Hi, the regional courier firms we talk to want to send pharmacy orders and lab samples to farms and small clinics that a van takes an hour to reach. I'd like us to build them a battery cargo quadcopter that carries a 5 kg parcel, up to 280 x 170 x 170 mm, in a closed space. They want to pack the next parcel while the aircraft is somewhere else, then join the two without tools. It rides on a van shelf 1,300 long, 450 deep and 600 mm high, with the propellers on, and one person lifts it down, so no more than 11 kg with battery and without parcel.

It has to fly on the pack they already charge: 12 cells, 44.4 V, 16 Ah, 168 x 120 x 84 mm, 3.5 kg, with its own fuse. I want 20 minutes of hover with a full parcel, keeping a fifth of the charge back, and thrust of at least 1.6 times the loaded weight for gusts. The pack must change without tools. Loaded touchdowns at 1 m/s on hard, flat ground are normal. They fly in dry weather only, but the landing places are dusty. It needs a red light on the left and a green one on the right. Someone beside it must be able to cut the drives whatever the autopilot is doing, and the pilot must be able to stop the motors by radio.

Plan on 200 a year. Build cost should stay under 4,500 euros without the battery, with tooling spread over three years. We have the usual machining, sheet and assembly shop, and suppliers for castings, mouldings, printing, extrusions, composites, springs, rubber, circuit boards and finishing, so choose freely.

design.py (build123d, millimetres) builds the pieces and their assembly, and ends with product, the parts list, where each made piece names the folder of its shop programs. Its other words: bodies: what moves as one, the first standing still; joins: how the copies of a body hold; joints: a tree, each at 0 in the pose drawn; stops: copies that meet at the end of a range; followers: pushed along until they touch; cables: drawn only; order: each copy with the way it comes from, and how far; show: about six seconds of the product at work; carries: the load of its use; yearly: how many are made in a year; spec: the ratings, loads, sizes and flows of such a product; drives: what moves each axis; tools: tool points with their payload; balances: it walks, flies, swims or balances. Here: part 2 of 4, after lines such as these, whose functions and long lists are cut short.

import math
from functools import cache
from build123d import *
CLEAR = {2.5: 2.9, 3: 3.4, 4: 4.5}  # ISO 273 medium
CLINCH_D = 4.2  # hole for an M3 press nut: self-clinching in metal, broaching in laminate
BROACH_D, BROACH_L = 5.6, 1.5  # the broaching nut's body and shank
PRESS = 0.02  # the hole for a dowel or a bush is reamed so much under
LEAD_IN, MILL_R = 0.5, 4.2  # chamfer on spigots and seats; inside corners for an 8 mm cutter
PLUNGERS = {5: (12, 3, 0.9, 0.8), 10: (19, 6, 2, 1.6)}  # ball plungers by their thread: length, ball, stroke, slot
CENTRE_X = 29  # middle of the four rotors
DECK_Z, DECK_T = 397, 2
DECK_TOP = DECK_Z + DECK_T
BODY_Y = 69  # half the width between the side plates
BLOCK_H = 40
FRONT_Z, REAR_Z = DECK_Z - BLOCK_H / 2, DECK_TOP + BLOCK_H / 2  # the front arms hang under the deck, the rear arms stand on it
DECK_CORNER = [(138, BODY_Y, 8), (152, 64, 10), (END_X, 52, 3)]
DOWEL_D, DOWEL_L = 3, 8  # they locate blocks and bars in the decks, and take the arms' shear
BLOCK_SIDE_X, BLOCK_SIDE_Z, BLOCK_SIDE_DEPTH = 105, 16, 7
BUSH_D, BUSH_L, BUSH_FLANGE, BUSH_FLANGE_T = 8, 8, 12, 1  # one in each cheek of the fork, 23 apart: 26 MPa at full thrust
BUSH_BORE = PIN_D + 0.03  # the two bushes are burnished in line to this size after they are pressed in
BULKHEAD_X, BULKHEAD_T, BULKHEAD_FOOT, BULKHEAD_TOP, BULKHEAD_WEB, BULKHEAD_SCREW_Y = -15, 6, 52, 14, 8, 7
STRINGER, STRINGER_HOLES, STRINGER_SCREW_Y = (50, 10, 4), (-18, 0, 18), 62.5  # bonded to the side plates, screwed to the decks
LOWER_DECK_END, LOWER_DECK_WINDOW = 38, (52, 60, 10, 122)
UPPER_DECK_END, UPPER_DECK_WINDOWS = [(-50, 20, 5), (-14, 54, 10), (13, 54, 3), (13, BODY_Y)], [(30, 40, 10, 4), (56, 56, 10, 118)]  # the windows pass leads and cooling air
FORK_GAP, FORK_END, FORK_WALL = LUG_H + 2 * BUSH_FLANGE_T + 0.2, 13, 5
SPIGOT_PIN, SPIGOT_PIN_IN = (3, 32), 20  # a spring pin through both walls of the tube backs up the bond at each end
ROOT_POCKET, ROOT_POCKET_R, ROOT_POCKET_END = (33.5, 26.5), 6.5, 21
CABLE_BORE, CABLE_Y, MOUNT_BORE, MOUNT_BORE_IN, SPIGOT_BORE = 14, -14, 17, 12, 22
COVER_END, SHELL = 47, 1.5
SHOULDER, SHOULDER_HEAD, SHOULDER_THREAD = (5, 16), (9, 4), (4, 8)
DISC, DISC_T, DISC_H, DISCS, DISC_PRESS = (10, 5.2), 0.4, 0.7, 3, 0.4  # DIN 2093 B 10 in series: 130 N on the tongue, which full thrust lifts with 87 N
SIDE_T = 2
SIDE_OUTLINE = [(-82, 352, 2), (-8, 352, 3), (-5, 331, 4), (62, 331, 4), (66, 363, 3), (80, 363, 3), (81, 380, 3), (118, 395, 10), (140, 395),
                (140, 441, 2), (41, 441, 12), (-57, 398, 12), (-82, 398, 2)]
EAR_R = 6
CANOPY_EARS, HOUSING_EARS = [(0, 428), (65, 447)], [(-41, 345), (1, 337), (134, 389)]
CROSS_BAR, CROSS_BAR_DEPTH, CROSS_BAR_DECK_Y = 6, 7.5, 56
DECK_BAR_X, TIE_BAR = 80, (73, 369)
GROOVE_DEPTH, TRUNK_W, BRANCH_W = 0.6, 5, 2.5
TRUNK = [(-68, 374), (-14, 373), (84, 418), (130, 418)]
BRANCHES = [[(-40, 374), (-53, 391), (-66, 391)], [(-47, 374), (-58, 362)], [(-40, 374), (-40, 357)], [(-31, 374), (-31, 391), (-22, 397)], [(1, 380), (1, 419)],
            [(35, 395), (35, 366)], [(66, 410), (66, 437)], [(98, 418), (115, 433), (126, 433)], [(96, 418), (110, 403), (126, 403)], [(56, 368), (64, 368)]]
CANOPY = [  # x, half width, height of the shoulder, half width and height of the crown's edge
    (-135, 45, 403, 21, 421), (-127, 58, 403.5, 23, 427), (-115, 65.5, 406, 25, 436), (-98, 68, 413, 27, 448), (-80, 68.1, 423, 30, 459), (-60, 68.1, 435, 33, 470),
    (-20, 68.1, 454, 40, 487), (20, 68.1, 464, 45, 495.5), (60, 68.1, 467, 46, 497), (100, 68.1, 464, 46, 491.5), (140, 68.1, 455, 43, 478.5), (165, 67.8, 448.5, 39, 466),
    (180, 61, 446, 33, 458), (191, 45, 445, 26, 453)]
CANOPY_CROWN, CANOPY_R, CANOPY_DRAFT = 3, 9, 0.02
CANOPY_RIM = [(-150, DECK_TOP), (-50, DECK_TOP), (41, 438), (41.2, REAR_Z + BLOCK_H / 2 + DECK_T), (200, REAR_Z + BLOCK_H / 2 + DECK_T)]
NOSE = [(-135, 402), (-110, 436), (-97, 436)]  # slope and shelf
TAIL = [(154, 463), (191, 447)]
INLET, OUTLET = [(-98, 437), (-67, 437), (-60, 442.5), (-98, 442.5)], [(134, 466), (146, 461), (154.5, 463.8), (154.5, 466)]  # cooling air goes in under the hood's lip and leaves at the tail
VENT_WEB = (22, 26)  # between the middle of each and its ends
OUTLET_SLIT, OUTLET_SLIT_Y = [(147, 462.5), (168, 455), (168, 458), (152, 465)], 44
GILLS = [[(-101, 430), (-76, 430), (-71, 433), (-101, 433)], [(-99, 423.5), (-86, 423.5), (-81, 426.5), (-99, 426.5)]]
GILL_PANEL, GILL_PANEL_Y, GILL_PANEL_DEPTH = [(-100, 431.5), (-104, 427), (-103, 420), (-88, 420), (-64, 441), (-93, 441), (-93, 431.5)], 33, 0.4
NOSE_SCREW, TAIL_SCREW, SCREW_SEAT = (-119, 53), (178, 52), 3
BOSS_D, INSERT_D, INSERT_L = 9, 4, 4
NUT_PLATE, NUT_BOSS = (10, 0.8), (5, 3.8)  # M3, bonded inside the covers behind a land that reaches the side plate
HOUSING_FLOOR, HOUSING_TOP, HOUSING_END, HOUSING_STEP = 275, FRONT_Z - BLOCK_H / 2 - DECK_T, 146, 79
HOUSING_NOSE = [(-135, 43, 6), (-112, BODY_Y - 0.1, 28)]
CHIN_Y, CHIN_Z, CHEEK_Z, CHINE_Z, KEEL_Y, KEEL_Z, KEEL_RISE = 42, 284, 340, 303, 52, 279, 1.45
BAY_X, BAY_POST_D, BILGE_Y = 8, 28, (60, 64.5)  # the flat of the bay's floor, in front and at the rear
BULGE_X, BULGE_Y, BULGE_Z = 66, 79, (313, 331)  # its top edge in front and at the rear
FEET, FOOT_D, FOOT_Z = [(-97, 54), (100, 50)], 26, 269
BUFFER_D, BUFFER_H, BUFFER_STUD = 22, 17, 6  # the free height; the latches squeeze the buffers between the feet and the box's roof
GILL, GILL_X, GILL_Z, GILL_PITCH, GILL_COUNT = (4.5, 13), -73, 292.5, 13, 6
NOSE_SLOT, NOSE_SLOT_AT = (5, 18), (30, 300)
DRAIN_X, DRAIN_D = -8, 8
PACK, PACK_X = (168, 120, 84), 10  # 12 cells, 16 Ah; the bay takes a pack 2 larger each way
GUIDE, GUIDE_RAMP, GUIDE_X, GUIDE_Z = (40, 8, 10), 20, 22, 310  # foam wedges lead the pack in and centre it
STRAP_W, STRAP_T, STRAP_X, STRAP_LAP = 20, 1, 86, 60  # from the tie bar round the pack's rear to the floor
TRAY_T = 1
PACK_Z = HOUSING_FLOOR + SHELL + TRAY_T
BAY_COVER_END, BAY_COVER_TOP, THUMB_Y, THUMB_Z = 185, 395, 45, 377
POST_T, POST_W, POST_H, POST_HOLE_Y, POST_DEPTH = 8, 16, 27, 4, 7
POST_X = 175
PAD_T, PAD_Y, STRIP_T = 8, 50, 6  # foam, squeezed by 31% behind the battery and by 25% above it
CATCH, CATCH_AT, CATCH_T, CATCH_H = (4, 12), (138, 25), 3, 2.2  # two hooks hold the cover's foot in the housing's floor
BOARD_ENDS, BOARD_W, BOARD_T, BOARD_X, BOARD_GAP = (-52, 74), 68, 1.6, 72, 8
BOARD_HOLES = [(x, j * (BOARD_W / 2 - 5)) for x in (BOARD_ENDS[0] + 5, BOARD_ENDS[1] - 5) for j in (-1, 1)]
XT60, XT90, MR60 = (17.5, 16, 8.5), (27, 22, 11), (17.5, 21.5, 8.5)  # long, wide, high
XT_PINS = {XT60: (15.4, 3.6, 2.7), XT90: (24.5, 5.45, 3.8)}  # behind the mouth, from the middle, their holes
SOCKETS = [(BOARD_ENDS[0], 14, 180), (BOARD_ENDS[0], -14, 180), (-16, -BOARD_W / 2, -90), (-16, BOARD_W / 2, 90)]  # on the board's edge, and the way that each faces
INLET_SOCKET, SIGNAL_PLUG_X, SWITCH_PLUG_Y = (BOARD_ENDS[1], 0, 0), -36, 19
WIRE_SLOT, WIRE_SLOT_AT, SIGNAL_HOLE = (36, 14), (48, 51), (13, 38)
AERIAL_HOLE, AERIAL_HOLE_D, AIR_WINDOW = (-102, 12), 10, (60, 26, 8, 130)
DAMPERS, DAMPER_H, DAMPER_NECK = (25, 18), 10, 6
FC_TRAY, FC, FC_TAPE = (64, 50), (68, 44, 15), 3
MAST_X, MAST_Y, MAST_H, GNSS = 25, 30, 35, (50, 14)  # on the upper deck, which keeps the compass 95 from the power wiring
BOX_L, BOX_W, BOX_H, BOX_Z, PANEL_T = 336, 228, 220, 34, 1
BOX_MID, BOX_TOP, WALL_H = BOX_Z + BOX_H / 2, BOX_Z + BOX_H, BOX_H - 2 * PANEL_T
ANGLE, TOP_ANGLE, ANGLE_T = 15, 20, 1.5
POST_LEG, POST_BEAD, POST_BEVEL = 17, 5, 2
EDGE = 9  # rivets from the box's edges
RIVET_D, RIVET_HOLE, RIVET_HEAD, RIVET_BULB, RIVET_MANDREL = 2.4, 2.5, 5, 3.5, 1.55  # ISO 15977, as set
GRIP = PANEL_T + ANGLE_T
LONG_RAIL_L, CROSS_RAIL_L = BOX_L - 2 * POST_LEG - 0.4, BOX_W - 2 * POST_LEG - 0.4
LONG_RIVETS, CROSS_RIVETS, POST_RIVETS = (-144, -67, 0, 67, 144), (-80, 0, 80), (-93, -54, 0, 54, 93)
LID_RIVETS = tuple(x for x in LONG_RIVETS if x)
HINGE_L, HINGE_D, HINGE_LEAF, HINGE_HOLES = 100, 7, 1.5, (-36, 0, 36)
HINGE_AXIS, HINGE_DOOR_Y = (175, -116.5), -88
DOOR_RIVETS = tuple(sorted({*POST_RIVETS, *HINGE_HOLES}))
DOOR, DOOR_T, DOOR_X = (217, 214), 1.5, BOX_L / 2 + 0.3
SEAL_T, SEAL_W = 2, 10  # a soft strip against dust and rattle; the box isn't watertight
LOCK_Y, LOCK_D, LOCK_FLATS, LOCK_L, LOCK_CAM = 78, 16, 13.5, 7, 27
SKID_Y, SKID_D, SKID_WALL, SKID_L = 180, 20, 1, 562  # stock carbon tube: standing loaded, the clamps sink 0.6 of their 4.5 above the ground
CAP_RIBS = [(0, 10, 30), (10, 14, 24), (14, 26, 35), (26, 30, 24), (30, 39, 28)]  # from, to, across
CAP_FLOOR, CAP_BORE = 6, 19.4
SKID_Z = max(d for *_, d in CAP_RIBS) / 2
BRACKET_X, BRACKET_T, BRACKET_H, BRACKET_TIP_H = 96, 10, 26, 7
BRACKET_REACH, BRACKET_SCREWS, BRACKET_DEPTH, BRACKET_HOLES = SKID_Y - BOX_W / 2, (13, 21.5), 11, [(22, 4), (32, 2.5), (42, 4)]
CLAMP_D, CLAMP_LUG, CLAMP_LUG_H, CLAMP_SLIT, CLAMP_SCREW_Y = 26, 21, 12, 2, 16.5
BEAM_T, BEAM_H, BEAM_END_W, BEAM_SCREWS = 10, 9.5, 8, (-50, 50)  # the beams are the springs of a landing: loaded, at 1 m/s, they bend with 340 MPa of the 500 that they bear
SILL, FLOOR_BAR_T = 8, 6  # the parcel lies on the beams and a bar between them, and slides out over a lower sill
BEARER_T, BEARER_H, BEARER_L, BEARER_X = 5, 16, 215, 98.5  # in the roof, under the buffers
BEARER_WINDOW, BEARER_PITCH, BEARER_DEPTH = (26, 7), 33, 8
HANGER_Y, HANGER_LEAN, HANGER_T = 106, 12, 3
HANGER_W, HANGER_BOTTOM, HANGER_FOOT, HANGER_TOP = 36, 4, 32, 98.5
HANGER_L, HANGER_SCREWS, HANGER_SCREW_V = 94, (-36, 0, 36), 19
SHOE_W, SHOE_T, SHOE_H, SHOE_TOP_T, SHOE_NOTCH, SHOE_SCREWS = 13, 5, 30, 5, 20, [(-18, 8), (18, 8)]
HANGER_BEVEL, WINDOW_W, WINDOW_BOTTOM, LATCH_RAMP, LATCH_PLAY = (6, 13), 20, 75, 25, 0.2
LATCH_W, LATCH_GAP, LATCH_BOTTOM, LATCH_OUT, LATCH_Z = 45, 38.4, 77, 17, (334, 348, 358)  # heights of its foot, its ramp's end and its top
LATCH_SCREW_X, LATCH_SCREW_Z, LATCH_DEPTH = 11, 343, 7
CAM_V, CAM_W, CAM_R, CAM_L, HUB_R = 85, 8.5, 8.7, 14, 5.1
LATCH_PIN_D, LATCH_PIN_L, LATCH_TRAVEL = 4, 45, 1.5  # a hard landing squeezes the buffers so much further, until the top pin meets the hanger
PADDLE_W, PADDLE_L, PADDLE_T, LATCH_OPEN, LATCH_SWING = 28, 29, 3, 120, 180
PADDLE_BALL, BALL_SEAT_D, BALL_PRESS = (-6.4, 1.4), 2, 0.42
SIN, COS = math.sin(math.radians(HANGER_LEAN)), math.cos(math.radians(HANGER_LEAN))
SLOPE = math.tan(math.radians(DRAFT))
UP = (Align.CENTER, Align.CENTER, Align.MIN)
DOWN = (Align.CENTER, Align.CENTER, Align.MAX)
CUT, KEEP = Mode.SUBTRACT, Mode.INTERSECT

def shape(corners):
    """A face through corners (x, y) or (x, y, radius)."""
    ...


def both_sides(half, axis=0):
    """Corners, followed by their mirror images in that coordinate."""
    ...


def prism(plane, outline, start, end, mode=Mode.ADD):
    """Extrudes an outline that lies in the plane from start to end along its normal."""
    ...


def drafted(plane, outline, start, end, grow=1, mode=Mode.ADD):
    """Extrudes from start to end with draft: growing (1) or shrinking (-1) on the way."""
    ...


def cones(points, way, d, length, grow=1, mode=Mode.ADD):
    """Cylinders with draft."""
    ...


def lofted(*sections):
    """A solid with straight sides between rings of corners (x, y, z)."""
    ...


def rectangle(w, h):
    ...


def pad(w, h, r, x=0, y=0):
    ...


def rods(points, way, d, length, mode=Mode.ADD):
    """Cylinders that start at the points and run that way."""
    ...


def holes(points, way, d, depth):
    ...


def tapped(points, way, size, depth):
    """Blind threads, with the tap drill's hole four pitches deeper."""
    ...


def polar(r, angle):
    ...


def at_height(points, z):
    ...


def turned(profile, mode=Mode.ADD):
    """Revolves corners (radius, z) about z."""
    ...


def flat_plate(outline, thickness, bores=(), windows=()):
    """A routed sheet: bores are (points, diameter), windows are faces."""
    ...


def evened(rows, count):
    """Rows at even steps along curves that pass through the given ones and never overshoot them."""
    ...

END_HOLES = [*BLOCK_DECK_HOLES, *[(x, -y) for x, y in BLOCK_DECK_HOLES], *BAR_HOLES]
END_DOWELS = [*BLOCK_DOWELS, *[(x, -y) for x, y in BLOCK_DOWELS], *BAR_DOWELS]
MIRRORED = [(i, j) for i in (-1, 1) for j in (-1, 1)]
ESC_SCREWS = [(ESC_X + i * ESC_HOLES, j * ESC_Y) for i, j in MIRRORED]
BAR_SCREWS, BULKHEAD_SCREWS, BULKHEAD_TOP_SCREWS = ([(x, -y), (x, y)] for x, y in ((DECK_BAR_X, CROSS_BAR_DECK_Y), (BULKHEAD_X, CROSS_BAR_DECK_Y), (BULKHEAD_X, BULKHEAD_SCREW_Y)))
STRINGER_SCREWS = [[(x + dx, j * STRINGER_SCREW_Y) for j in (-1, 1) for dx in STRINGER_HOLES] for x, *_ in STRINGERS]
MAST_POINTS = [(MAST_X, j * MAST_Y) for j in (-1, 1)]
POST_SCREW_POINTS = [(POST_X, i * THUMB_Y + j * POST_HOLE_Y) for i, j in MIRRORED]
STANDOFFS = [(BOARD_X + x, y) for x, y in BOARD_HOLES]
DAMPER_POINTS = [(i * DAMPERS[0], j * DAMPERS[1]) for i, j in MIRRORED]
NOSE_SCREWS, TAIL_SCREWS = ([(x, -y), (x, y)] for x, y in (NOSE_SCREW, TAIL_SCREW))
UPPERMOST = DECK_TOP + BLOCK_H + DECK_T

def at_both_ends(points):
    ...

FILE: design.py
@cache
def make_main_deck():
    outline = both_sides([*[(CENTRE_X - x, y, r) for x, y, r in reversed(DECK_CORNER)], *[(CENTRE_X + x, y, r) for x, y, r in DECK_CORNER]], 1)
    bores = [(at_both_ends(END_HOLES + ESC_SCREWS) + BAR_SCREWS + BULKHEAD_SCREWS + STRINGER_SCREWS[1] + STRINGER_SCREWS[2] + POST_SCREW_POINTS, CLEAR[3]),
             (at_both_ends(END_DOWELS), DOWEL_D), (STANDOFFS + NOSE_SCREWS, CLINCH_D), ([(CENTRE_X + x, y) for x, y in DAMPER_POINTS], DAMPER_NECK),
             ([(x, j * y) for x, y in (AERIAL_HOLE, SIGNAL_HOLE) for j in (-1, 1)], AERIAL_HOLE_D)]
    windows = [pad(*WIRE_SLOT, 6, WIRE_SLOT_AT[0], j * WIRE_SLOT_AT[1]) for j in (-1, 1)] + [pad(*AIR_WINDOW)]
    return flat_plate(outline, DECK_T, bores, windows)


def outer_deck(way, end, screws, windows, nuts=()):
    """Measured outward from the middle, toward the nose (-1) or the tail (1)."""
    screws, nuts = ([(way * (x - CENTRE_X), y) for x, y in points] for points in (screws + BULKHEAD_TOP_SCREWS, nuts))
    bores = [(END_HOLES + screws, CLEAR[3]), (END_DOWELS, DOWEL_D), *[([nut], CLINCH_D) for nut in nuts]]
    return flat_plate(both_sides([*end, *DECK_CORNER], 1), DECK_T, bores, [pad(*window) for window in windows])


@cache
def make_lower_deck():
    return outer_deck(-1, [(LOWER_DECK_END, BODY_Y, 3)], STRINGER_SCREWS[0], [LOWER_DECK_WINDOW])


@cache
def make_upper_deck():
    return outer_deck(1, UPPER_DECK_END, STRINGER_SCREWS[3] + MAST_POINTS, UPPER_DECK_WINDOWS, TAIL_SCREWS)


@cache
def make_bulkhead():
    """Two stand foot to foot, with the main deck between them: a screw passes the plain hole of each into the thread of the other."""
    top, middle = BLOCK_H - CROSS_BAR, BULKHEAD_T / 2
    with BuildPart() as frame:
        prism(Plane.XY, both_sides([(BODY_Y, 0), (BODY_Y, CROSS_BAR), (BULKHEAD_FOOT, CROSS_BAR, 1), (BULKHEAD_TOP, BLOCK_H)]), 0, BULKHEAD_T)
        prism(Plane.XY, both_sides([(BULKHEAD_FOOT - BULKHEAD_WEB, CROSS_BAR, 1.5), (BULKHEAD_TOP - 1.5, top, 3)]), 0, BULKHEAD_T, CUT)
        holes([(-CROSS_BAR_DECK_Y, 0, middle)], (0, 1, 0), CLEAR[3], CROSS_BAR)
        holes([(CROSS_BAR_DECK_Y, 0, middle), *[(j * BULKHEAD_SCREW_Y, top, middle) for j in (-1, 1)]], (0, 1, 0), 3, CROSS_BAR)
        for way in (-1, 1):
            tapped([(way * BODY_Y, CROSS_BAR / 2, middle)], (-way, 0, 0), 3, CROSS_BAR_DEPTH)
    return frame.part


STRINGER_POINTS = [(x, STRINGER_SCREW_Y + STRINGER[1] / 2 - BODY_Y) for x in STRINGER_HOLES]


@cache
def make_stringer():
    with BuildPart() as bar:
        Box(*STRINGER)
        holes(at_height(STRINGER_POINTS, STRINGER[2] / 2), (0, 0, -1), 3, STRINGER[2])
    return bar.part


BLOCK_SIDE_SCREWS = [(CENTRE_X + way * BLOCK_SIDE_X, z + dz) for way, z in ((-1, FRONT_Z), (1, REAR_Z)) for dz in (-BLOCK_SIDE_Z, BLOCK_SIDE_Z)]
CROSS_BARS = [(DECK_BAR_X, DECK_TOP + CROSS_BAR / 2), TIE_BAR]
SIDE_SCREWS = [*BLOCK_SIDE_SCREWS, *CROSS_BARS, (BULKHEAD_X, DECK_TOP + CROSS_BAR / 2)]
LATCH_SCREWS = [(CENTRE_X + i * LATCH_SCREW_X, LATCH_SCREW_Z) for i in (-1, 1)]


def side_plate(hand):
    def sided(points):
        return [(hand * p[0], *p[1:]) for p in points]

    with BuildPart() as plate:
        with BuildSketch() as outline:
            add(shape(sided(SIDE_OUTLINE)))
            for (x, z), way in [*[(p, -1) for p in CANOPY_EARS], (HOUSING_EARS[0], 1), (HOUSING_EARS[2], 1)]:
                with Locations((hand * x, z + way * EAR_R)):
                    SlotCenterToCenter(2 * EAR_R, 2 * EAR_R, rotation=90)
            with Locations(*sided(SIDE_SCREWS + CANOPY_EARS + HOUSING_EARS + LATCH_SCREWS)):
                Circle(CLEAR[3] / 2, mode=CUT)
        extrude(amount=SIDE_T)
        with BuildSketch(Plane.XY.offset(SIDE_T)):
            for line, width in [(TRUNK, TRUNK_W), *[(b, BRANCH_W) for b in BRANCHES]]:
                for a, b in zip(sided(line), sided(line)[1:]):
                    SlotCenterPoint(((a[0] + b[0]) / 2, (a[1] + b[1]) / 2), b, width)
        extrude(amount=-GROOVE_DEPTH, mode=CUT)
    return plate.part


@cache
def make_side_plate_left():
    return side_plate(1)


@cache
def make_side_plate_right():
    return side_plate(-1)


CROSS_BAR_HOLES = [(0, j * CROSS_BAR_DECK_Y) for j in (-1, 1)]


@cache
def make_cross_bar():
    with BuildPart() as bar:
        Box(CROSS_BAR, 2 * BODY_Y, CROSS_BAR)
        holes(at_height(CROSS_BAR_HOLES, CROSS_BAR / 2), (0, 0, -1), 3, CROSS_BAR)
        for way in (-1, 1):
            tapped([(0, way * BODY_Y, 0)], (0, -way, 0), 3, CROSS_BAR_DEPTH)
    return bar.part


@cache
def make_cover_post():
    with BuildPart() as post:
        Box(POST_T, POST_W, POST_H, align=DOWN)
        tapped([(0, j * POST_HOLE_Y, 0) for j in (-1, 1)], (0, 0, -1), 3, POST_DEPTH)
        holes([(POST_T / 2, 0, THUMB_Z - DECK_Z)], (-1, 0, 0), 4, POST_T)
    return post.part


@cache
def make_controller_tray():
    return flat_plate(pad(*FC_TRAY, 6), TRAY_T, [(DAMPER_POINTS, DAMPER_NECK)])


BATTERY_TRAY = (CATCH_AT[0] - CATCH[0] - PACK_X - 2, PACK[1] - 4)


@cache
def make_battery_tray():
    notch = pad(BATTERY_TRAY[0], STRAP_W + 2, 3, STRAP_X - PACK_X - 4)  # for the strap
    return flat_plate(pad(*BATTERY_TRAY, 6), TRAY_T, windows=[notch, pad(44, STRAP_W + 2, 6, -30), *[pad(44, 20, 6, i * 30, j * 32) for i, j in MIRRORED]])


# ================================================================ covers
def canopy_body(wall):
    """The canopy as a solid, so far under its skin."""
    wires = []
    for x, y, shoulder, crown_y, crown_z in evened(CANOPY, 26):
        half = [Vector(x, y - wall + CANOPY_DRAFT * (shoulder - DECK_Z + 10), DECK_Z - 10 - wall), Vector(x, y - wall, shoulder - 0.5 * wall), Vector(x, crown_y - 0.4 * wall, crown_z - 1.2 * wall), Vector(x, 0, crown_z + CANOPY_CROWN - 1.2 * wall)]
        corners = [*half[:3], *[Vector(p.X, -p.Y, p.Z) for p in half[2::-1]]]
        top = half[3] + Vector(0, 0, CANOPY_CROWN)  # the crown is one arc between its two edges
        ways = [(corners[0], corners[2]), (corners[1], top), (top, corners[4]), (corners[3], corners[5])]
        blends = []
        for corner, (before, after), r in zip(corners[1:5], ways, (4, CANOPY_R / 2, CANOPY_R / 2, 4)):
            blends.append((corner + (before - corner).normalized() * r, corner, corner + (after - corner).normalized() * r))
        edges = [Edge.make_line(corners[0], blends[0][0]), Edge.make_bezier(*blends[0]), Edge.make_line(blends[0][2], blends[1][0]), Edge.make_bezier(*blends[1]),
                 Edge.make_bezier(blends[1][2], top, blends[2][0]), Edge.make_bezier(*blends[2]), Edge.make_line(blends[2][2], blends[3][0]), Edge.make_bezier(*blends[3]),
                 Edge.make_line(blends[3][2], corners[5]), Edge.make_line(corners[5], corners[0])]
        wires.append(Wire(edges))
    return Solid.make_loft(wires)


def canopy_ends(wall):
    """What nose and tail take off the body, seen from the side."""
    (x0, z0), (x1, z1), (x2, _) = NOSE
    (x3, z3), (x4, z4) = TAIL
    nose = [(x0 - 10, DECK_Z - 20), (x0 + wall, DECK_Z - 20), (x0 + 0.6 + wall, z0 - 0.3 * wall), (x1 + 0.5 * wall, z1 - wall), (x2 + wall, z1 - wall), (x2 + 2 + wall, 520), (x0 - 10, 520)]
    tail = [(x3 - 2 - wall, 520), (x3 - wall, z3 - wall), (x4 - 0.5 - wall, z4 - 0.6 * wall), (x4 + 1 - wall, DECK_Z - 20), (x4 + 10, DECK_Z - 20), (x4 + 10, 520)]
    return nose, tail


def screw_lands(ears):
    """Flat lands that reach to the side plates, with their holes."""
    for j in (-1, 1):
        lands = [(x, j * BODY_Y, z) for x, z in ears]
        rods(lands, (0, -j, 0), NUT_PLATE[0], SHELL)
        holes(lands, (0, -j, 0), CLEAR[3], 2 * SHELL)


def canopy_inside(x, z):
    """Half the width between the canopy's walls."""
    _, y, shoulder, *_ = min(evened(CANOPY, 200), key=lambda row: abs(row[0] - x))
    return y - SHELL + CANOPY_DRAFT * (shoulder - z)


UNDER_CANOPY = [*CANOPY_RIM, (200, 370), (-150, 370)]
CANOPY_BOSSES = at_height(NOSE_SCREWS, DECK_TOP) + at_height(TAIL_SCREWS, UPPERMOST)


@cache
def canopy_room():
    """What the core takes: the inside, and the middle of inlet and outlet."""
    with BuildPart() as room:
        add(canopy_body(SHELL))
        for end in canopy_ends(SHELL):
            prism(Plane.XZ, end, -90, 90, CUT)
        cones(CANOPY_BOSSES, (0, 0, 1), BOSS_D + 0.6, 30, mode=CUT)
        for start, end, top in ((NOSE[2][0] - 0.3, NOSE[2][0] + 4, INLET[2][1]), (TAIL[0][0] - 4, TAIL[0][0] + 0.3, OUTLET[0][1])):
            drafted(Plane.XY, both_sides([(start, VENT_WEB[0]), (end, VENT_WEB[0])], 1), top, top - 12)
    return room.part


def canopy_vents(j):
    """What a side core takes: its end of inlet and outlet, and the gills."""
    vents = [(INLET, VENT_WEB[1]), (OUTLET, VENT_WEB[1]), (OUTLET_SLIT, OUTLET_SLIT_Y), *[(gill, GILL_PANEL_Y) for gill in GILLS]]
    return [drafted(Plane.XZ, vent, -j * y, -j * 90, mode=Mode.PRIVATE) for vent, y in vents]


@cache
def make_canopy():
    with BuildPart() as panels:
        for j in (-1, 1):
            prism(Plane.XZ, GILL_PANEL, *sorted((j * GILL_PANEL_Y, j * 90)))
        add(canopy_body(GILL_PANEL_DEPTH), mode=CUT)
    with BuildPart() as canopy:
        add(canopy_body(0))
        for end in (*canopy_ends(0), UNDER_CANOPY):
            prism(Plane.XZ, end, -90, 90, CUT)
        add(canopy_room(), mode=CUT)
        add(panels.part, mode=CUT)
        add(canopy_vents(-1) + canopy_vents(1), mode=CUT)
        screw_lands(CANOPY_EARS)
        holes(CANOPY_BOSSES, (0, 0, 1), CLEAR[3], 10)
        cones([(x, y, z + SCREW_SEAT) for x, y, z in CANOPY_BOSSES], (0, 0, 1), 6.4, 40, mode=CUT)
    return canopy.part


FOOT_POINTS = [(x, j * y) for x, y in FEET for j in (-1, 1)]
OVER_HOUSING = [(-150, HOUSING_TOP), (CENTRE_X - 18, HOUSING_TOP), (CENTRE_X - 17, LATCH_SCREW_Z - 5), (CENTRE_X + 17, LATCH_SCREW_Z - 5), (CENTRE_X + 18, HOUSING_TOP),
                (60, HOUSING_TOP), (66, TIE_BAR[1] - 4.5), (HOUSING_STEP - 1, TIE_BAR[1] - 4.5), (HOUSING_STEP, DECK_Z), (170, DECK_Z), (170, 420), (-150, 420)]
HOUSING_GILLS = [(GILL_X + k * GILL_PITCH, GILL_Z) for k in range(GILL_COUNT)]


def lean(z):
    """How far the housing's walls have come in at that height."""
    return (DECK_Z - z) * SLOPE


def housing_inside(z):
    """Half the width between the housing's walls."""
    return HOUSING_NOSE[1][1] - SHELL - lean(z)


def bulge_section(x, y, shoulder, wall):
    rise = BULGE_Y - BODY_Y + 4
    return both_sides([(x, y - wall, HOUSING_FLOOR + wall), (x, y - wall, shoulder - 0.4 * wall), (x, y - wall - rise, shoulder + rise - 0.4 * wall)], 1)


def housing_body(wall, bulge=True):
    """The lower housing as a solid, so far under its skin; open at the top and at the rear."""
    (x0, y0, r0), (x1, y1, r1) = HOUSING_NOSE
    end, foot_x = HOUSING_END + wall, FEET[0][0]
    with BuildPart() as body:
        for z in (HOUSING_FLOOR + wall, DECK_Z + 10 + wall):
            t = wall + lean(z)
            with BuildSketch(Plane.XY.offset(z)):
                add(shape(both_sides([(x0 + t, y0 - 0.38 * t, r0 - t), (x1 + 0.45 * t, y1 - t, r1 - t), (end, y1 - t)], 1)))
        loft(ruled=True)
        keel = both_sides([(90, 270), (90, KEEL_Z + (90 - KEEL_Y) * KEEL_RISE + 1.75 * wall), (KEEL_Y - 0.5 * wall, KEEL_Z + wall)])
        add(lofted([(x0 - 5, y, z) for y, z in keel], [(BAY_X - 2 + wall + 2 * SLOPE * (KEEL_Z - z), y, z) for y, z in keel]), mode=CUT)
        prism(Plane.XZ, [(x0 - 5, CHIN_Z + 1 + wall), (foot_x, KEEL_Z + wall), (foot_x, 270), (x0 - 5, 270)], -90, 90, CUT)
        cheek = [(x0 - 5, CHEEK_Z + 1.4 * wall), (foot_x - 8 + wall, CHINE_Z + 0.4 * wall), (foot_x - 7 + wall, 270), (x0 - 5, 270)]
        for j in (-1, 1):
            add(lofted([(x, j * (CHIN_Y + 1 - wall - lean(z)), z) for x, z in cheek], [(x, j * 90, z) for x, z in cheek]), mode=CUT)
        cones([(BAY_X, j * KEEL_Y, HOUSING_FLOOR + wall) for j in (-1, 1)], (0, 0, 1), BAY_POST_D - 2 * wall, 36)
        if bulge:
            add(lofted(bulge_section(BULGE_X + wall, BODY_Y - 2.5, BULGE_Z[0], wall), bulge_section(BULGE_X + 14 + wall / 2, BULGE_Y - 1.2, BULGE_Z[0], wall), bulge_section(end, BULGE_Y, BULGE_Z[1], wall)))
        for j in (-1, 1):
            add(lofted(*[[(x, j * (y - 0.4 * wall - 5), HOUSING_FLOOR + wall - 4.5), (x, j * (y - 0.4 * wall + 30), HOUSING_FLOOR + wall + 27), (x, j * 99, 260)]
                         for x, y in ((BAY_X - 20, BILGE_Y[0]), (HOUSING_END + 5, BILGE_Y[1]))]), mode=CUT)
        cones(at_height(FOOT_POINTS[:2], FOOT_Z + wall), (0, 0, 1), FOOT_D - 1.5 - 2 * wall, 44)
        cones(at_height(FOOT_POINTS[2:], FOOT_Z + wall), (0, 0, 1), BUFFER_D - 2 * wall, HOUSING_FLOOR - FOOT_Z + 2)
    return body.part


@cache
def housing_room(bulge=True):
    """The inside, with bosses for the feet and a rib before the battery."""
    with BuildPart() as room:
        add(housing_body(SHELL, bulge))
        cones(at_height(FOOT_POINTS, HOUSING_FLOOR + SHELL), (0, 0, -1), BOSS_D - 0.5, HOUSING_FLOOR - FOOT_Z + 1, mode=CUT)
        drafted(Plane.XY, pad(2.6, 60, 0.5, PACK_X - 1.3), HOUSING_FLOOR, HOUSING_FLOOR + 25, -1, CUT)
    return room.part


@cache
def make_lower_housing():
    with BuildPart() as housing:
        add(housing_body(0))
        add(housing_room(), mode=CUT)
        prism(Plane.XZ, OVER_HOUSING, -90, 90, CUT)
        holes(at_height(FOOT_POINTS, FOOT_Z), (0, 0, 1), 5, 10)
        holes([(DRAIN_X, 0, KEEL_Z)], (0, 0, 1), DRAIN_D, SHELL)
        screw_lands(HOUSING_EARS)
        for j in (-1, 1):
            for x, z in HOUSING_GILLS:
                prism(Plane.XZ, pad(*GILL, 2, x, z), *sorted((j * 50, j * 75)), CUT)
            prism(Plane.YZ, pad(*NOSE_SLOT, 2, j * NOSE_SLOT_AT[0], NOSE_SLOT_AT[1]), -140, -128, CUT)
            prism(Plane.XY, pad(CATCH[0] + 0.8, CATCH[1] + 1.6, 0.6, CATCH_AT[0], j * CATCH_AT[1]), HOUSING_FLOOR, HOUSING_FLOOR + SHELL, CUT)
        for k in range(5):
            prism(Plane.XY, pad(20, 4, 1.5, -119, 12 * (k - 2)), 270, 290, CUT)  # grille under the chin
    return housing.part


def cover_section(x, y, bulge, wall):
    """Across the battery cover, with its share of the bulge."""
    knee = HOUSING_FLOOR + 0.9 * (bulge - y + 6)
    return both_sides([(x, y - 6 - 0.4 * wall, HOUSING_FLOOR + wall), (x, bulge - wall, knee + 0.4 * wall), (x, bulge - wall, BULGE_Z[1] - 0.4 * wall),
                       (x, y - wall, BULGE_Z[1] + 10 - 0.4 * wall), (x, y - wall, BAY_COVER_TOP + wall)], 1)


@cache
def make_battery_cover():
    def body(wall):
        stations = [(HOUSING_END - wall, BODY_Y - 1, BULGE_Y - 2), (HOUSING_END + 16, BODY_Y - 1, BULGE_Y - 4), (BAY_COVER_END - wall, BODY_Y - 5, BODY_Y - 4)]
        return lofted(*[cover_section(*station, wall) for station in stations])

    front, back, under = CATCH_AT[0] - CATCH[0] / 2, CATCH_AT[0] + CATCH[0] / 2, -0.3
    hook = [(front, under - CATCH_T, 1), (HOUSING_END + 4, under - CATCH_T), (HOUSING_END + 14, 0), (HOUSING_END + 14, 1), (HOUSING_END + 1, 1), (HOUSING_END + 1, under), (back, under),
            (back, CATCH_H, 0.6), (front, CATCH_H, 0.6)]
    with BuildPart() as cover:
        add(body(0))
        add(body(SHELL), mode=CUT)
        for j in (-1, 1):  # two hooks rise into the housing's floor, and two tongues enter its bulges
            prism(Plane.XZ.shift_origin((0, 0, HOUSING_FLOOR)), hook, j * CATCH_AT[1] - CATCH[1] / 2, j * CATCH_AT[1] + CATCH[1] / 2)
            prism(Plane.XY, [(HOUSING_END - 7, j * (BULGE_Y - 5)), (HOUSING_END - 7, j * (BULGE_Y - 3.3)), (HOUSING_END - 5, j * (BULGE_Y - 2.3)), (HOUSING_END + 4, j * (BULGE_Y - 3)), (HOUSING_END + 8, j * (BULGE_Y - 5))], 293, 325)
        seats = [(POST_X + POST_T / 2, j * THUMB_Y, THUMB_Z) for j in (-1, 1)]
        rods(seats, (1, 0, 0), 12, BAY_COVER_END - seats[0][0] - 1)
        holes(seats, (1, 0, 0), CLEAR[4], 10)
    return cover.part


BATTERY_PAD, BATTERY_STRIP = (14, 70), (CROSS_BAR, 36)


@cache
def make_battery_pad():
    return flat_plate(pad(*BATTERY_PAD, 3), PAD_T)


@cache
def make_battery_strip():
    return flat_plate(pad(*BATTERY_STRIP, 1), STRIP_T)


@cache
def make_battery_guide():
    long, wide, high = GUIDE
    with BuildPart() as guide:
        prism(Plane.XY, [(0, 0), (long, 0), (long, 1.5), (long - GUIDE_RAMP, wide), (0, wide)], -high / 2, high / 2)
    return guide.part


@cache
def make_battery_strap():
    (x, z), back, top, t = TIE_BAR, PACK_X + PACK[0], PACK_Z + PACK[2], STRAP_T
    start = (x + CROSS_BAR / 2, z - CROSS_BAR / 2)
    with BuildPart() as strap:
        with BuildSketch(Plane.XZ):
            add(shape([(start[0], start[1] - t), (back - 3, top), (back, top - 3), (back, PACK_Z), (STRAP_X, PACK_Z), (STRAP_X, PACK_Z - t), (back + t, PACK_Z - t, t),
                       (back + t, top - 3 + 0.4 * t), (back - 3 + 0.4 * t, top + t), start]))
            add(pad(2 * t, STRAP_LAP, 0.4, back + 1.5 * t, PACK_Z + PACK[2] / 2))  # hook lies on loop
            with Locations(TIE_BAR):
                RectangleRounded(CROSS_BAR + 2 * t, CROSS_BAR + 2 * t, t / 2)
                Rectangle(CROSS_BAR, CROSS_BAR, mode=CUT)
        extrude(amount=STRAP_W / 2, both=True)
    return strap.part


# ================================================================ hangers
HANGER_OUTLINE = [(-HANGER_L / 2, HANGER_BOTTOM, 2), (HANGER_L / 2, HANGER_BOTTOM, 2),
                  *[(CENTRE_X + x, v, 2) for x, v in both_sides([(HANGER_W / 2, HANGER_TOP - HANGER_BEVEL[1]), (HANGER_W / 2 - HANGER_BEVEL[0], HANGER_TOP)])],
                  (HANGER_L / 2 - HANGER_W, HANGER_FOOT, 5), (-HANGER_L / 2, HANGER_FOOT, 3)]
WINDOW_TOP = CAM_V + math.sqrt(CAM_R**2 - (CAM_W - HANGER_T) ** 2)  # this edge lies on the cam


@cache
def make_hanger():
    window = pad(WINDOW_W, WINDOW_TOP - WINDOW_BOTTOM, 1.6, CENTRE_X, (WINDOW_TOP + WINDOW_BOTTOM) / 2)
    return flat_plate(HANGER_OUTLINE, HANGER_T, [([(x, HANGER_SCREW_V) for x in HANGER_SCREWS], CLEAR[3])], [window])


SHOE_SECTION = [(0, 0), (SHOE_W, 0), (SHOE_W, SHOE_T), (SHOE_H * SIN / COS + SHOE_TOP_T, SHOE_H), (SHOE_H * SIN / COS, SHOE_H)]
SHOE_HOLES, SHOE_WAY = [(x, HANGER_SCREW_V * SIN, HANGER_SCREW_V * COS) for x in HANGER_SCREWS], (0, COS, -SIN)


@cache
def make_hanger_block():
    with BuildPart() as block:
        prism(Plane.YZ, SHOE_SECTION, -HANGER_L / 2, HANGER_L / 2)
        with Locations(*at_height(SHOE_SCREWS, SHOE_T)):
            Box(SHOE_NOTCH, 3 * SHOE_W, SHOE_H, align=UP, mode=CUT)
        holes(at_height(SHOE_SCREWS, 0), (0, 0, 1), CLEAR[3], SHOE_T)
        holes(SHOE_HOLES, SHOE_WAY, 3, SHOE_W)
    return block.part


def upright(v, w):
    """Distance from the aircraft's middle, and height, of a point that is given along and square to the hanger."""
    return (HANGER_Y - v * SIN + w * COS, BOX_TOP + v * COS + w * SIN)


LATCH_BACK, LATCH_WALL = BODY_Y + SIDE_T, upright(HANGER_TOP, 0)[0] - LATCH_PLAY  # the wall stands upright, so that the hanger leaves it as the aircraft rises
RAMP_FOOT = (LATCH_WALL - (LATCH_Z[1] - LATCH_Z[0]) * math.tan(math.radians(LATCH_RAMP)), LATCH_Z[0])
LATCH_SECTION = [(LATCH_BACK, LATCH_Z[0]), (*RAMP_FOOT, MILL_R), (*upright(LATCH_BOTTOM, 0), 2), (*upright(LATCH_BOTTOM, LATCH_OUT), 5), (*upright(CAM_V + 9, LATCH_OUT), 5),
                 (LATCH_BACK + 18, LATCH_Z[2], 3), (LATCH_BACK, LATCH_Z[2])]
LATCH_PINS = [(CAM_V, CAM_W), (HANGER_TOP + LATCH_TRAVEL + LATCH_PIN_D / 2, CAM_W - HUB_R - LATCH_PIN_D / 2)]
LATCH_PIN_HOLES = [(LATCH_W / 2, *upright(v, w)) for v, w in LATCH_PINS]

BALL_SEATS = [(-LATCH_W / 2, *upright(CAM_V + p.X, CAM_W + p.Y)) for p in (Vector(*PADDLE_BALL).rotate(Axis.Z, -angle) for angle in (0, LATCH_OPEN))]
BALL_SLOT = [BALL_SEATS[0][1:], upright(LATCH_BOTTOM - BALL_SEAT_D, CAM_W + PADDLE_BALL[1])]  # the seat for the shut paddle is open below
LATCH_HOLES = [(i * LATCH_SCREW_X, LATCH_BACK, LATCH_SCREW_Z) for i in (-1, 1)]


@cache
def make_latch_body():
    low, high, out = LATCH_Z[0] - 14, LATCH_Z[2] + 1, HANGER_Y + 5
    with BuildPart() as body:
        prism(Plane.YZ, LATCH_SECTION, -LATCH_W / 2, LATCH_W / 2)
        channel = [(2 * RAMP_FOOT[0] - LATCH_WALL, low), (out, low), (out, high), (LATCH_WALL, high), (LATCH_WALL, LATCH_Z[1])]
        prism(Plane.YZ, channel, -LATCH_GAP / 2, LATCH_GAP / 2, CUT)
        holes(LATCH_PIN_HOLES, (-1, 0, 0), LATCH_PIN_D - PRESS, LATCH_W)
        holes(BALL_SEATS[1:], (1, 0, 0), BALL_SEAT_D, LATCH_W / 2)
        with BuildSketch(Plane.YZ):
            SlotCenterPoint(BALL_SLOT[1], BALL_SLOT[0], BALL_SEAT_D)
        extrude(amount=-LATCH_W / 2, mode=CUT)
        tapped(LATCH_HOLES, (0, 1, 0), 3, LATCH_DEPTH)
    return body.part


HUB_L, HEEL, PADDLE_BORE, PADDLE_THREAD = LATCH_GAP - 0.2, HANGER_T - CAM_W, LATCH_PIN_D + 0.1, PLUNGERS[5][0] + 1.5


@cache
def make_latch_paddle():
    under, flat = HUB_R - PADDLE_T, Vector(*polar(HUB_R, LATCH_OPEN - 90))  # open, this flat faces the hanger
    with BuildPart() as paddle:
        rods([(-HUB_L / 2, 0, 0)], (1, 0, 0), 2 * HUB_R, HUB_L)
        prism(Plane.YZ, [(0, HUB_R), (-PADDLE_L, HUB_R), (-PADDLE_L, under), (-12, under, 3), (-9, -2.2), polar(HUB_R, 250)], -HUB_L / 2, HUB_L / 2)
        with BuildSketch(Plane.YZ) as cam:
            Circle(CAM_R)
            beyond = flat + flat.rotate(Axis.Z, -90) * 3
            add(shape([(0, 0), (flat.X, flat.Y), (beyond.X, beyond.Y), (-CAM_R, beyond.Y), (-CAM_R, 0)]), mode=KEEP)
            add(shape([(0, under), (0, HEEL), (-13, HEEL, 1), (-17, under, 3), (-20, under), (-20, HUB_R), (0, HUB_R)]))  # shut, this heel lies on the hanger
            fillet(cam.vertices().group_by(Axis.X)[-1], 1)
            fillet(cam.vertices().sort_by_distance((CAM_V - WINDOW_TOP, HEEL, 0))[0], 2.6)
        extrude(amount=CAM_L / 2, both=True)
        plan = both_sides([(PADDLE_W / 2 - 7, -PADDLE_L, 3), (PADDLE_W / 2, -PADDLE_L + 10, 3), (PADDLE_W / 2, -10.5, 2.6), (HUB_L / 2, -10.5), (HUB_L / 2, CAM_R)])
        prism(Plane.XY, plan, -CAM_R, CAM_R, KEEP)
        holes([(HUB_L / 2, 0, 0)], (-1, 0, 0), PADDLE_BORE, HUB_L)
        tapped([(HUB_L / 2, *PADDLE_BALL)], (-1, 0, 0), 5, PADDLE_THREAD)
    return paddle.part


# ================================================================ box
LONG_Y, CROSS_X = BOX_W / 2 - EDGE, BOX_L / 2 - EDGE
ROW_Z = BOX_H / 2 - EDGE
SHOE_POINTS = [(x, j * (HANGER_Y - y)) for j in (-1, 1) for x, y in SHOE_SCREWS]
BRACKET_POINTS = [(i * BRACKET_X, z - BOX_H / 2) for i in (-1, 1) for z in BRACKET_SCREWS]
SIDE_POINTS = [*[(x, j * ROW_Z) for j in (-1, 1) for x in LONG_RIVETS], *[(-CROSS_X, z) for z in POST_RIVETS], *[(CROSS_X, z) for z in DOOR_RIVETS]]
FRONT_POINTS = [*[(y, j * ROW_Z) for j in (-1, 1) for y in CROSS_RIVETS], *[(j * LONG_Y, z) for j in (-1, 1) for z in POST_RIVETS]]
CROSS_POINTS = [(i * CROSS_X, y) for i in (-1, 1) for y in CROSS_RIVETS]
LID_POINTS = [(x, j * LONG_Y) for j in (-1, 1) for x in LID_RIVETS] + CROSS_POINTS
BEAM_POINTS = [(i * BRACKET_X, y) for i in (-1, 1) for y in BEAM_SCREWS] + [(0, j * LONG_Y) for j in (-1, 1)]
BEARER_POINTS = [(i * BEARER_X, j * LONG_Y) for i, j in MIRRORED]
LID = both_sides(both_sides([(BOX_L / 2 - POST_BEVEL, BOX_W / 2), (BOX_L / 2, BOX_W / 2 - POST_BEVEL)], 1))


@cache
def make_box_side():
    return flat_plate(rectangle(BOX_L - 2 * POST_BEAD - 0.4, WALL_H), PANEL_T, [(SIDE_POINTS, RIVET_HOLE), (BRACKET_POINTS, CLEAR[3])])


@cache
def make_box_front():
    return flat_plate(rectangle(BOX_W - 2 * POST_BEAD - 0.4, WALL_H), PANEL_T, [(FRONT_POINTS, RIVET_HOLE)])


@cache
def make_box_roof():
    return flat_plate(LID, PANEL_T, [(LID_POINTS, RIVET_HOLE), (SHOE_POINTS, CLEAR[3]), (BEARER_POINTS, CLEAR[2.5])])


@cache
def make_box_floor():
    return flat_plate(LID, PANEL_T, [(LID_POINTS, RIVET_HOLE), (BEAM_POINTS, CLEAR[2.5])])


def lock_hole(play):
    with BuildSketch() as hole:
        Circle((LOCK_D + play) / 2)
        Rectangle(2 * LOCK_D, LOCK_FLATS + play, mode=KEEP)
    return hole.sketch


@cache
def make_door():
    return flat_plate(pad(*DOOR, 3), DOOR_T, [([(HINGE_DOOR_Y, z) for z in HINGE_HOLES], CLEAR[3])], [Pos(LOCK_Y, 0) * lock_hole(0.2)])


@cache
def make_door_seal():
    return flat_plate(pad(DOOR[0] - 1, DOOR[1] - 1, 3), SEAL_T, windows=[pad(DOOR[0] - 1 - 2 * SEAL_W, DOOR[1] - 1 - 1.5 * SEAL_W, 3, 0, -SEAL_W / 4)])  # half as wide on the sill


def angle_section(flat, upright):
    return [(0, 0), (flat, 0), (flat, ANGLE_T), (ANGLE_T, ANGLE_T), (ANGLE_T, upright), (0, upright)]


# Rails lie along x, with their heel on it. Holes: (leg's direction, along, from the heel, size)
INSET = EDGE - PANEL_T
RAILS = {
    "top": ((TOP_ANGLE, TOP_ANGLE), LONG_RAIL_L, [*[("z", x, INSET, RIVET_HOLE) for x in LONG_RIVETS], *[("y", x, INSET, RIVET_HOLE) for x in LID_RIVETS],
                                                  *[("y", x, BOX_W / 2 - PANEL_T - HANGER_Y + y, CLINCH_D) for x, y in SHOE_SCREWS],
                                                  *[("y", i * BEARER_X, INSET, CLEAR[2.5]) for i in (-1, 1)]]),
    "bottom": ((ANGLE, ANGLE), LONG_RAIL_L, [*[("z", x, INSET, RIVET_HOLE) for x in LONG_RIVETS], *[("y", x, INSET, RIVET_HOLE) for x in LID_RIVETS], ("y", 0, INSET, CLEAR[2.5]),
                                             *[("z", i * BRACKET_X, BRACKET_SCREWS[0] - PANEL_T, CLEAR[3]) for i in (-1, 1)]]),
    "cross": ((ANGLE, ANGLE), CROSS_RAIL_L, [(leg, x, INSET, RIVET_HOLE) for leg in "yz" for x in CROSS_RIVETS]),
    "sill": ((ANGLE, SILL), CROSS_RAIL_L, [("y", x, INSET, RIVET_HOLE) for x in CROSS_RIVETS])}
POST_SECTION = [(POST_BEVEL, 0), (POST_BEAD, 0), (POST_BEAD, PANEL_T), (POST_LEG, PANEL_T), (POST_LEG, GRIP), (GRIP + 1, GRIP)]
POST_SECTION += [(b, a) for a, b in reversed(POST_SECTION)]
POST_HOLES = {"front": [(leg, x, EDGE, RIVET_HOLE) for leg in "yz" for x in POST_RIVETS], "door": [("z", x, EDGE, RIVET_HOLE) for x in DOOR_RIVETS]}


def rail_hole(leg, x, inset):
    """Where a hole starts, and its way."""
    return ((x, inset, 0), (0, 0, 1)) if leg == "y" else ((x, 0, inset), (0, 1, 0))


def rail(section, length, drilled):
    with BuildPart() as bar:
        prism(Plane.YZ, section, -length / 2, length / 2)
        for leg, x, inset, d in drilled:
            start, way = rail_hole(leg, x, inset)
            holes([start], way, d, GRIP)
    return bar.part


@cache
def make_top_rail():
    return rail(angle_section(*RAILS["top"][0]), *RAILS["top"][1:])


@cache
def make_bottom_rail():
    return rail(angle_section(*RAILS["bottom"][0]), *RAILS["bottom"][1:])


@cache
def make_cross_rail():
    return rail(angle_section(*RAILS["cross"][0]), *RAILS["cross"][1:])


@cache
def make_sill_rail():
    return rail(angle_section(*RAILS["sill"][0]), *RAILS["sill"][1:])


@cache
def make_front_post():
    return rail(POST_SECTION, WALL_H, POST_HOLES["front"])


@cache
def make_door_post():
    return rail(POST_SECTION, WALL_H, POST_HOLES["door"])


BEAM_END = BOX_W / 2 - PANEL_T
BEAM_HEAD = BEAM_END - ANGLE_T - BEAM_END_W
BEAM_OUTLINE = both_sides([(BEAM_END - ANGLE - 10, PANEL_T), (BEAM_END - ANGLE - 0.5, GRIP), (BEAM_END - ANGLE_T, GRIP), (BEAM_END - ANGLE_T, PANEL_T + ANGLE + 0.5),
                           (BEAM_END, PANEL_T + ANGLE + 1), (BEAM_END, BRACKET_H), (BEAM_HEAD, BRACKET_H, 1), (BEAM_HEAD, BEAM_H, 0.7)])
BEARER_OUTLINE = both_sides([(BEAM_END - TOP_ANGLE - 4, PANEL_T), (BEAM_END - TOP_ANGLE - 0.5, GRIP), (BEARER_L / 2, GRIP), (BEARER_L / 2, BEARER_H - 2.5, 1), (BEAM_END - TOP_ANGLE, BEARER_H)])
BEAM_BORES, RAIL_THREADS = [((way * BEAM_END, z, 0), (-way, 0, 0)) for way in (-1, 1) for z in BRACKET_SCREWS], [(j * LONG_Y, GRIP, 0) for j in (-1, 1)]


@cache
def make_floor_beam():
    with BuildPart() as beam:
        prism(Plane.XY, BEAM_OUTLINE, -BEAM_T / 2, BEAM_T / 2)
        for start, way in BEAM_BORES:
            holes([start], way, CLEAR[3], BEAM_END - BEAM_HEAD)
        holes([(x, PANEL_T, 0) for x in BEAM_SCREWS], (0, 1, 0), 2.5, BEAM_H)
    return beam.part


@cache
def make_floor_bar():
    with BuildPart() as bar:
        prism(Plane.XY, both_sides([(BEARER_L / 2, GRIP), (BEARER_L / 2, BEAM_H)]), -FLOOR_BAR_T / 2, FLOOR_BAR_T / 2)
        holes(RAIL_THREADS, (0, 1, 0), 2.5, BEAM_H)
    return bar.part


@cache
def make_bearer():
    with BuildPart() as bearer:
        with BuildSketch():
            add(shape(BEARER_OUTLINE))
            with Locations((0, (PANEL_T + BEARER_H) / 2)), GridLocations(BEARER_PITCH, 1, 5, 1):
                RectangleRounded(*BEARER_WINDOW, 3, mode=CUT)
        extrude(amount=BEARER_T / 2, both=True)
        tapped(RAIL_THREADS, (0, 1, 0), 2.5, BEARER_DEPTH)
    return bearer.part


# ================================================================ skids
BRACKET_OUTLINE = [(0, 0), (BRACKET_REACH + BRACKET_T / 2, 0), (BRACKET_REACH + BRACKET_T / 2, BRACKET_TIP_H), (BRACKET_REACH - 6, BRACKET_TIP_H, 10), (12, BRACKET_H, 3), (0, BRACKET_H)]


@cache
def make_skid_bracket():
    with BuildPart() as bracket:
        prism(Plane.XY, BRACKET_OUTLINE, -BRACKET_T / 2, BRACKET_T / 2)
        with BuildSketch(Plane.XZ):
            SlotCenterToCenter(2 * BRACKET_REACH, BRACKET_T)
        extrude(amount=-BRACKET_H, mode=KEEP)
        tapped([(0, z, 0) for z in BRACKET_SCREWS], (1, 0, 0), 3, BRACKET_DEPTH)
        for x, d in [*BRACKET_HOLES, (BRACKET_REACH, CLEAR[4])]:
            holes([(x, 0, 0)], (0, 1, 0), d, BRACKET_H)
    return bracket.part


CLAMP_TOP = BOX_Z - SKID_Z


@cache
def make_skid_clamp():
    with BuildPart() as clamp:
        with BuildSketch() as outline:
            Circle(CLAMP_D / 2)
            add(shape([(-BRACKET_T / 2, 0), (BRACKET_T / 2, 0), (BRACKET_T / 2, CLAMP_TOP), (-BRACKET_T / 2, CLAMP_TOP)]))
            add(pad(CLAMP_LUG, CLAMP_LUG_H, 1, -CLAMP_LUG / 2))
            fillet([v for v in outline.vertices() if abs(math.hypot(v.X, v.Y) - CLAMP_D / 2) < 0.01 and v.X < CLAMP_D / 2 - 1], 1.6)
            Circle(SKID_D / 2, mode=CUT)
            Rectangle(CLAMP_LUG, CLAMP_SLIT, align=(Align.MAX, Align.CENTER), mode=CUT)
        extrude(amount=BRACKET_T / 2, both=True)
        holes([(0, CLAMP_TOP, 0)], (0, -1, 0), 4, CLAMP_TOP)
        holes([(-CLAMP_SCREW_Y, 0, 0)], (0, -1, 0), CLEAR[3], CLAMP_LUG_H)
        holes([(-CLAMP_SCREW_Y, 0, 0)], (0, 1, 0), 3, CLAMP_LUG_H)
    return clamp.part


@cache
def make_skid_tube():
    with BuildPart() as tube:
        Cylinder(SKID_D / 2, SKID_L)
        Cylinder(SKID_D / 2 - SKID_WALL, SKID_L, mode=CUT)
    return tube.part


@cache
def make_skid_cap():
    length = CAP_RIBS[-1][1]
    with BuildPart() as cap:
        ribs = [(d / 2, z, *([2 if d > 24 else 0.4] if z < length else [1.5])) for start, end, d in CAP_RIBS for z in (start, end)]
        turned([(0, 0), *[c if c[2] > 1 and c[0] > 14.5 else (*c[:2], min(c[2], 1.2)) for c in ribs], (CAP_BORE / 2 + 0.6, length), (CAP_BORE / 2, length - 1.5), (CAP_BORE / 2, CAP_FLOOR), (0, CAP_FLOOR)])
    return cap.part


# ================================================================ power board
def socket_pins(place, size):
    (x, y, angle), (back, aside, _) = place, XT_PINS[size]
    return [tuple(Vector(x, y) + Vector(-back, j * aside).rotate(Axis.Z, angle))[:2] for j in (-1, 1)]


@cache
def make_power_board():
    pins = [(socket_pins(place, size), XT_PINS[size][2]) for place, size in [(INLET_SOCKET, XT90), *[(place, XT60) for place in SOCKETS]]]
    return flat_plate(pad(BOARD_ENDS[1] - BOARD_ENDS[0], BOARD_W, 3, sum(BOARD_ENDS) / 2), BOARD_T, [(BOARD_HOLES, 3.2), *pins])


# ================================================================ bought units
def hexagon(across_flats):
    with BuildSketch() as sketch:
        RegularPolygon(across_flats / 2, 6, major_radius=False)
    return sketch.sketch


@cache
def make_cap_screw(d, length):
    head = {3: 5.5, 4: 7}[d]
    with BuildPart() as screw:
        turned([(0, -length), (d / 2 - 0.35, -length), (d / 2, 0.35 - length), (d / 2, 0), (head / 2, 0), (head / 2, 0.9 * d), (head / 2 - 0.25, d), (0, d)])
        prism(Plane.XY, hexagon({3: 2.5, 4: 3}[d]), 0.45 * d, d, CUT)
    return screw.part


@cache
def make_button_screw(d, length):
    head, high, key = {2.5: (4.7, 1.4, 1.5), 3: (5.7, 1.65, 2)}[d]
    with BuildPart() as screw:
        turned([(0, -length), (d / 2 - 0.3, -length), (d / 2, 0.3 - length), (d / 2, 0), (head / 2, 0), (head / 2, 0.15 * high), (0.42 * head, 0.55 * high), (0.65 * key, high), (0, high)])
        prism(Plane.XY, hexagon(key), 0.3 * high, high, CUT)
    return screw.part


@cache
def make_sleeve(outside, bore, start, end):
    """Inserts and connectors."""
    with BuildPart() as sleeve:
        turned([(bore / 2, start), (outside / 2, start), (outside / 2, end), (bore / 2, end)])
    return sleeve.part


@cache
def make_dowel(d, length):
    with BuildPart() as pin:
        Cylinder(d / 2, length, align=UP)
        chamfer(pin.edges().filter_by(GeomType.CIRCLE), d / 10)
    return pin.part


@cache
def make_spring_pin():
    d, length = SPIGOT_PIN
    r, end = d / 2 + PRESS, length / 2
    with BuildPart() as pin:
        turned([(0.3 * d, -end), (r - 0.3, -end), (r, 0.6 - end), (r, end - 0.6), (r - 0.3, end), (0.3 * d, end)])
        Box(d, 0.3, length, align=(Align.MIN, Align.CENTER, Align.CENTER), mode=CUT)
    return pin.part


@cache
def make_shoulder_screw():
    (d, length), (head, high), (size, thread_l) = SHOULDER, SHOULDER_HEAD, SHOULDER_THREAD
    with BuildPart() as screw:
        turned([(0, -thread_l), (size / 2 - 0.4, -thread_l), (size / 2, 0.4 - thread_l), (size / 2, -2), (1.5, -2), (1.5, 0), (d / 2, 0), (d / 2, length), (head / 2, length),
                (head / 2, length + high - 0.4), (head / 2 - 0.4, length + high), (0, length + high)])
        prism(Plane.XY, hexagon(2.5), length + high / 2, length + high, CUT)
    return screw.part


@cache
def make_disc_spring():
    """Unloaded, about its middle."""
    (outside, inside), end = (d / 2 for d in DISC), DISC_H / 2
    with BuildPart() as disc:
        turned([(outside, -end), (outside, DISC_T - end), (inside, end), (inside, end - DISC_T)])
    return disc.part


@cache
def make_plunger(size):
    """Its nose lies at z = 0."""
    length, ball, stroke, slot = PLUNGERS[size]
    r, lip, edge = size / 2, 0.06 * ball, 0.08 * size
    mouth = math.sqrt((ball / 2) ** 2 - (ball / 2 - stroke - lip) ** 2) + 0.02
    with BuildPart() as body:
        turned([(0, -length), (r - edge, -length), (r, edge - length), (r, -edge), (r - edge, 0), (mouth, 0), (mouth, -lip), (ball / 2 + 0.05, -lip), (ball / 2 + 0.05, -0.6 * length), (0, -0.6 * length)])
        with Locations((0, 0, -length)):
            Box(size, slot, 1.2 * slot, align=UP, mode=CUT)
    return body.part


@cache
def make_plunger_ball(size):
    _, d, stroke, _ = PLUNGERS[size]
    with BuildPart() as ball:
        with Locations((0, 0, stroke - d / 2)):
            Sphere(d / 2)
    return ball.part


@cache
def make_nut():
    with BuildPart() as nut:
        prism(Plane.XY, hexagon(5.5), 0, 2.4)
        Cylinder(2.6, 4, align=UP)
        holes([(0, 0, 0)], (0, 0, 1), 3, 4)
    return nut.part


@cache
def make_clinch_nut():
    with BuildPart() as nut:
        turned([(1.5, -0.9), (CLINCH_D / 2, -0.9), (CLINCH_D / 2, 0), (3.15, 0), (3.15, 1.5), (1.5, 1.5)])
    return nut.part


@cache
def make_broaching_nut(height):
    """Its knurled shank cuts into laminate, which can't be clinched."""
    with BuildPart() as nut:
        turned([(1.5, -BROACH_L), (CLINCH_D / 2, -BROACH_L), (CLINCH_D / 2, 0), (BROACH_D / 2, 0), (BROACH_D / 2, height), (1.5, height)])
    return nut.part


@cache
def make_nut_plate():
    (plate, thick), (boss, high) = NUT_PLATE, NUT_BOSS
    with BuildPart() as nut:
        turned([(1.5, 0), (plate / 2, 0), (plate / 2, -thick), (boss / 2, -thick), (boss / 2, -high), (1.5, -high)])
    return nut.part


@cache
def make_blind_rivet(grip):
    r, stem, tail = RIVET_D / 2, RIVET_MANDREL / 2, -grip - RIVET_D
    with BuildPart() as rivet:
        turned([(0, 0.3), (stem, 0.3), (stem, 1), (0.32 * RIVET_HEAD, 0.82), (RIVET_HEAD / 2, 0.35), (RIVET_HEAD / 2, 0), (r, 0), (r, -grip), (RIVET_BULB / 2 - 0.2, -grip), (RIVET_BULB / 2, -grip - 1),
                (r, tail), (stem, tail - 1), (0, tail - 1)])
    return rivet.part


@cache
def make_cable_bush():
    r, wall = CABLE_BORE / 2, ROOT_POCKET_END - FORK_END
    with BuildPart() as bush:
        turned([(r - 1, -wall, 0.4), (r - 0.3, -wall), (r + PRESS, 0.8 - wall), (r + PRESS, 0), (r + 1.5, 0), (r + 1.5, 1), (r - 1, 1, 0.8)])
    return bush.part


@cache
def make_flanged_bush():
    with BuildPart() as bush:
        turned([(BUSH_BORE / 2, BUSH_FLANGE_T - BUSH_L), (BUSH_D / 2 - 0.3, BUSH_FLANGE_T - BUSH_L), (BUSH_D / 2, BUSH_FLANGE_T - BUSH_L + 0.5), (BUSH_D / 2, 0), (BUSH_FLANGE / 2, 0),
                (BUSH_FLANGE / 2, BUSH_FLANGE_T), (BUSH_BORE / 2, BUSH_FLANGE_T)])
    return bush.part


@cache
def make_thumb_screw():
    with BuildPart() as screw:
        turned([(0, -12), (2, -12), (2, 0), (4, 0), (4, 6), (7.6, 6), (8, 6.4), (8, 9.1), (7.6, 9.5), (0, 9.5)])
    return screw.part


@cache
def make_mast():
    with BuildPart() as mast:
        prism(Plane.XY, hexagon(5.5), 0, MAST_H)
        holes([(0, 0, 0)], (0, 0, 1), 3, 7)
        holes([(0, 0, MAST_H)], (0, 0, -1), 3, 7)
    return mast.part
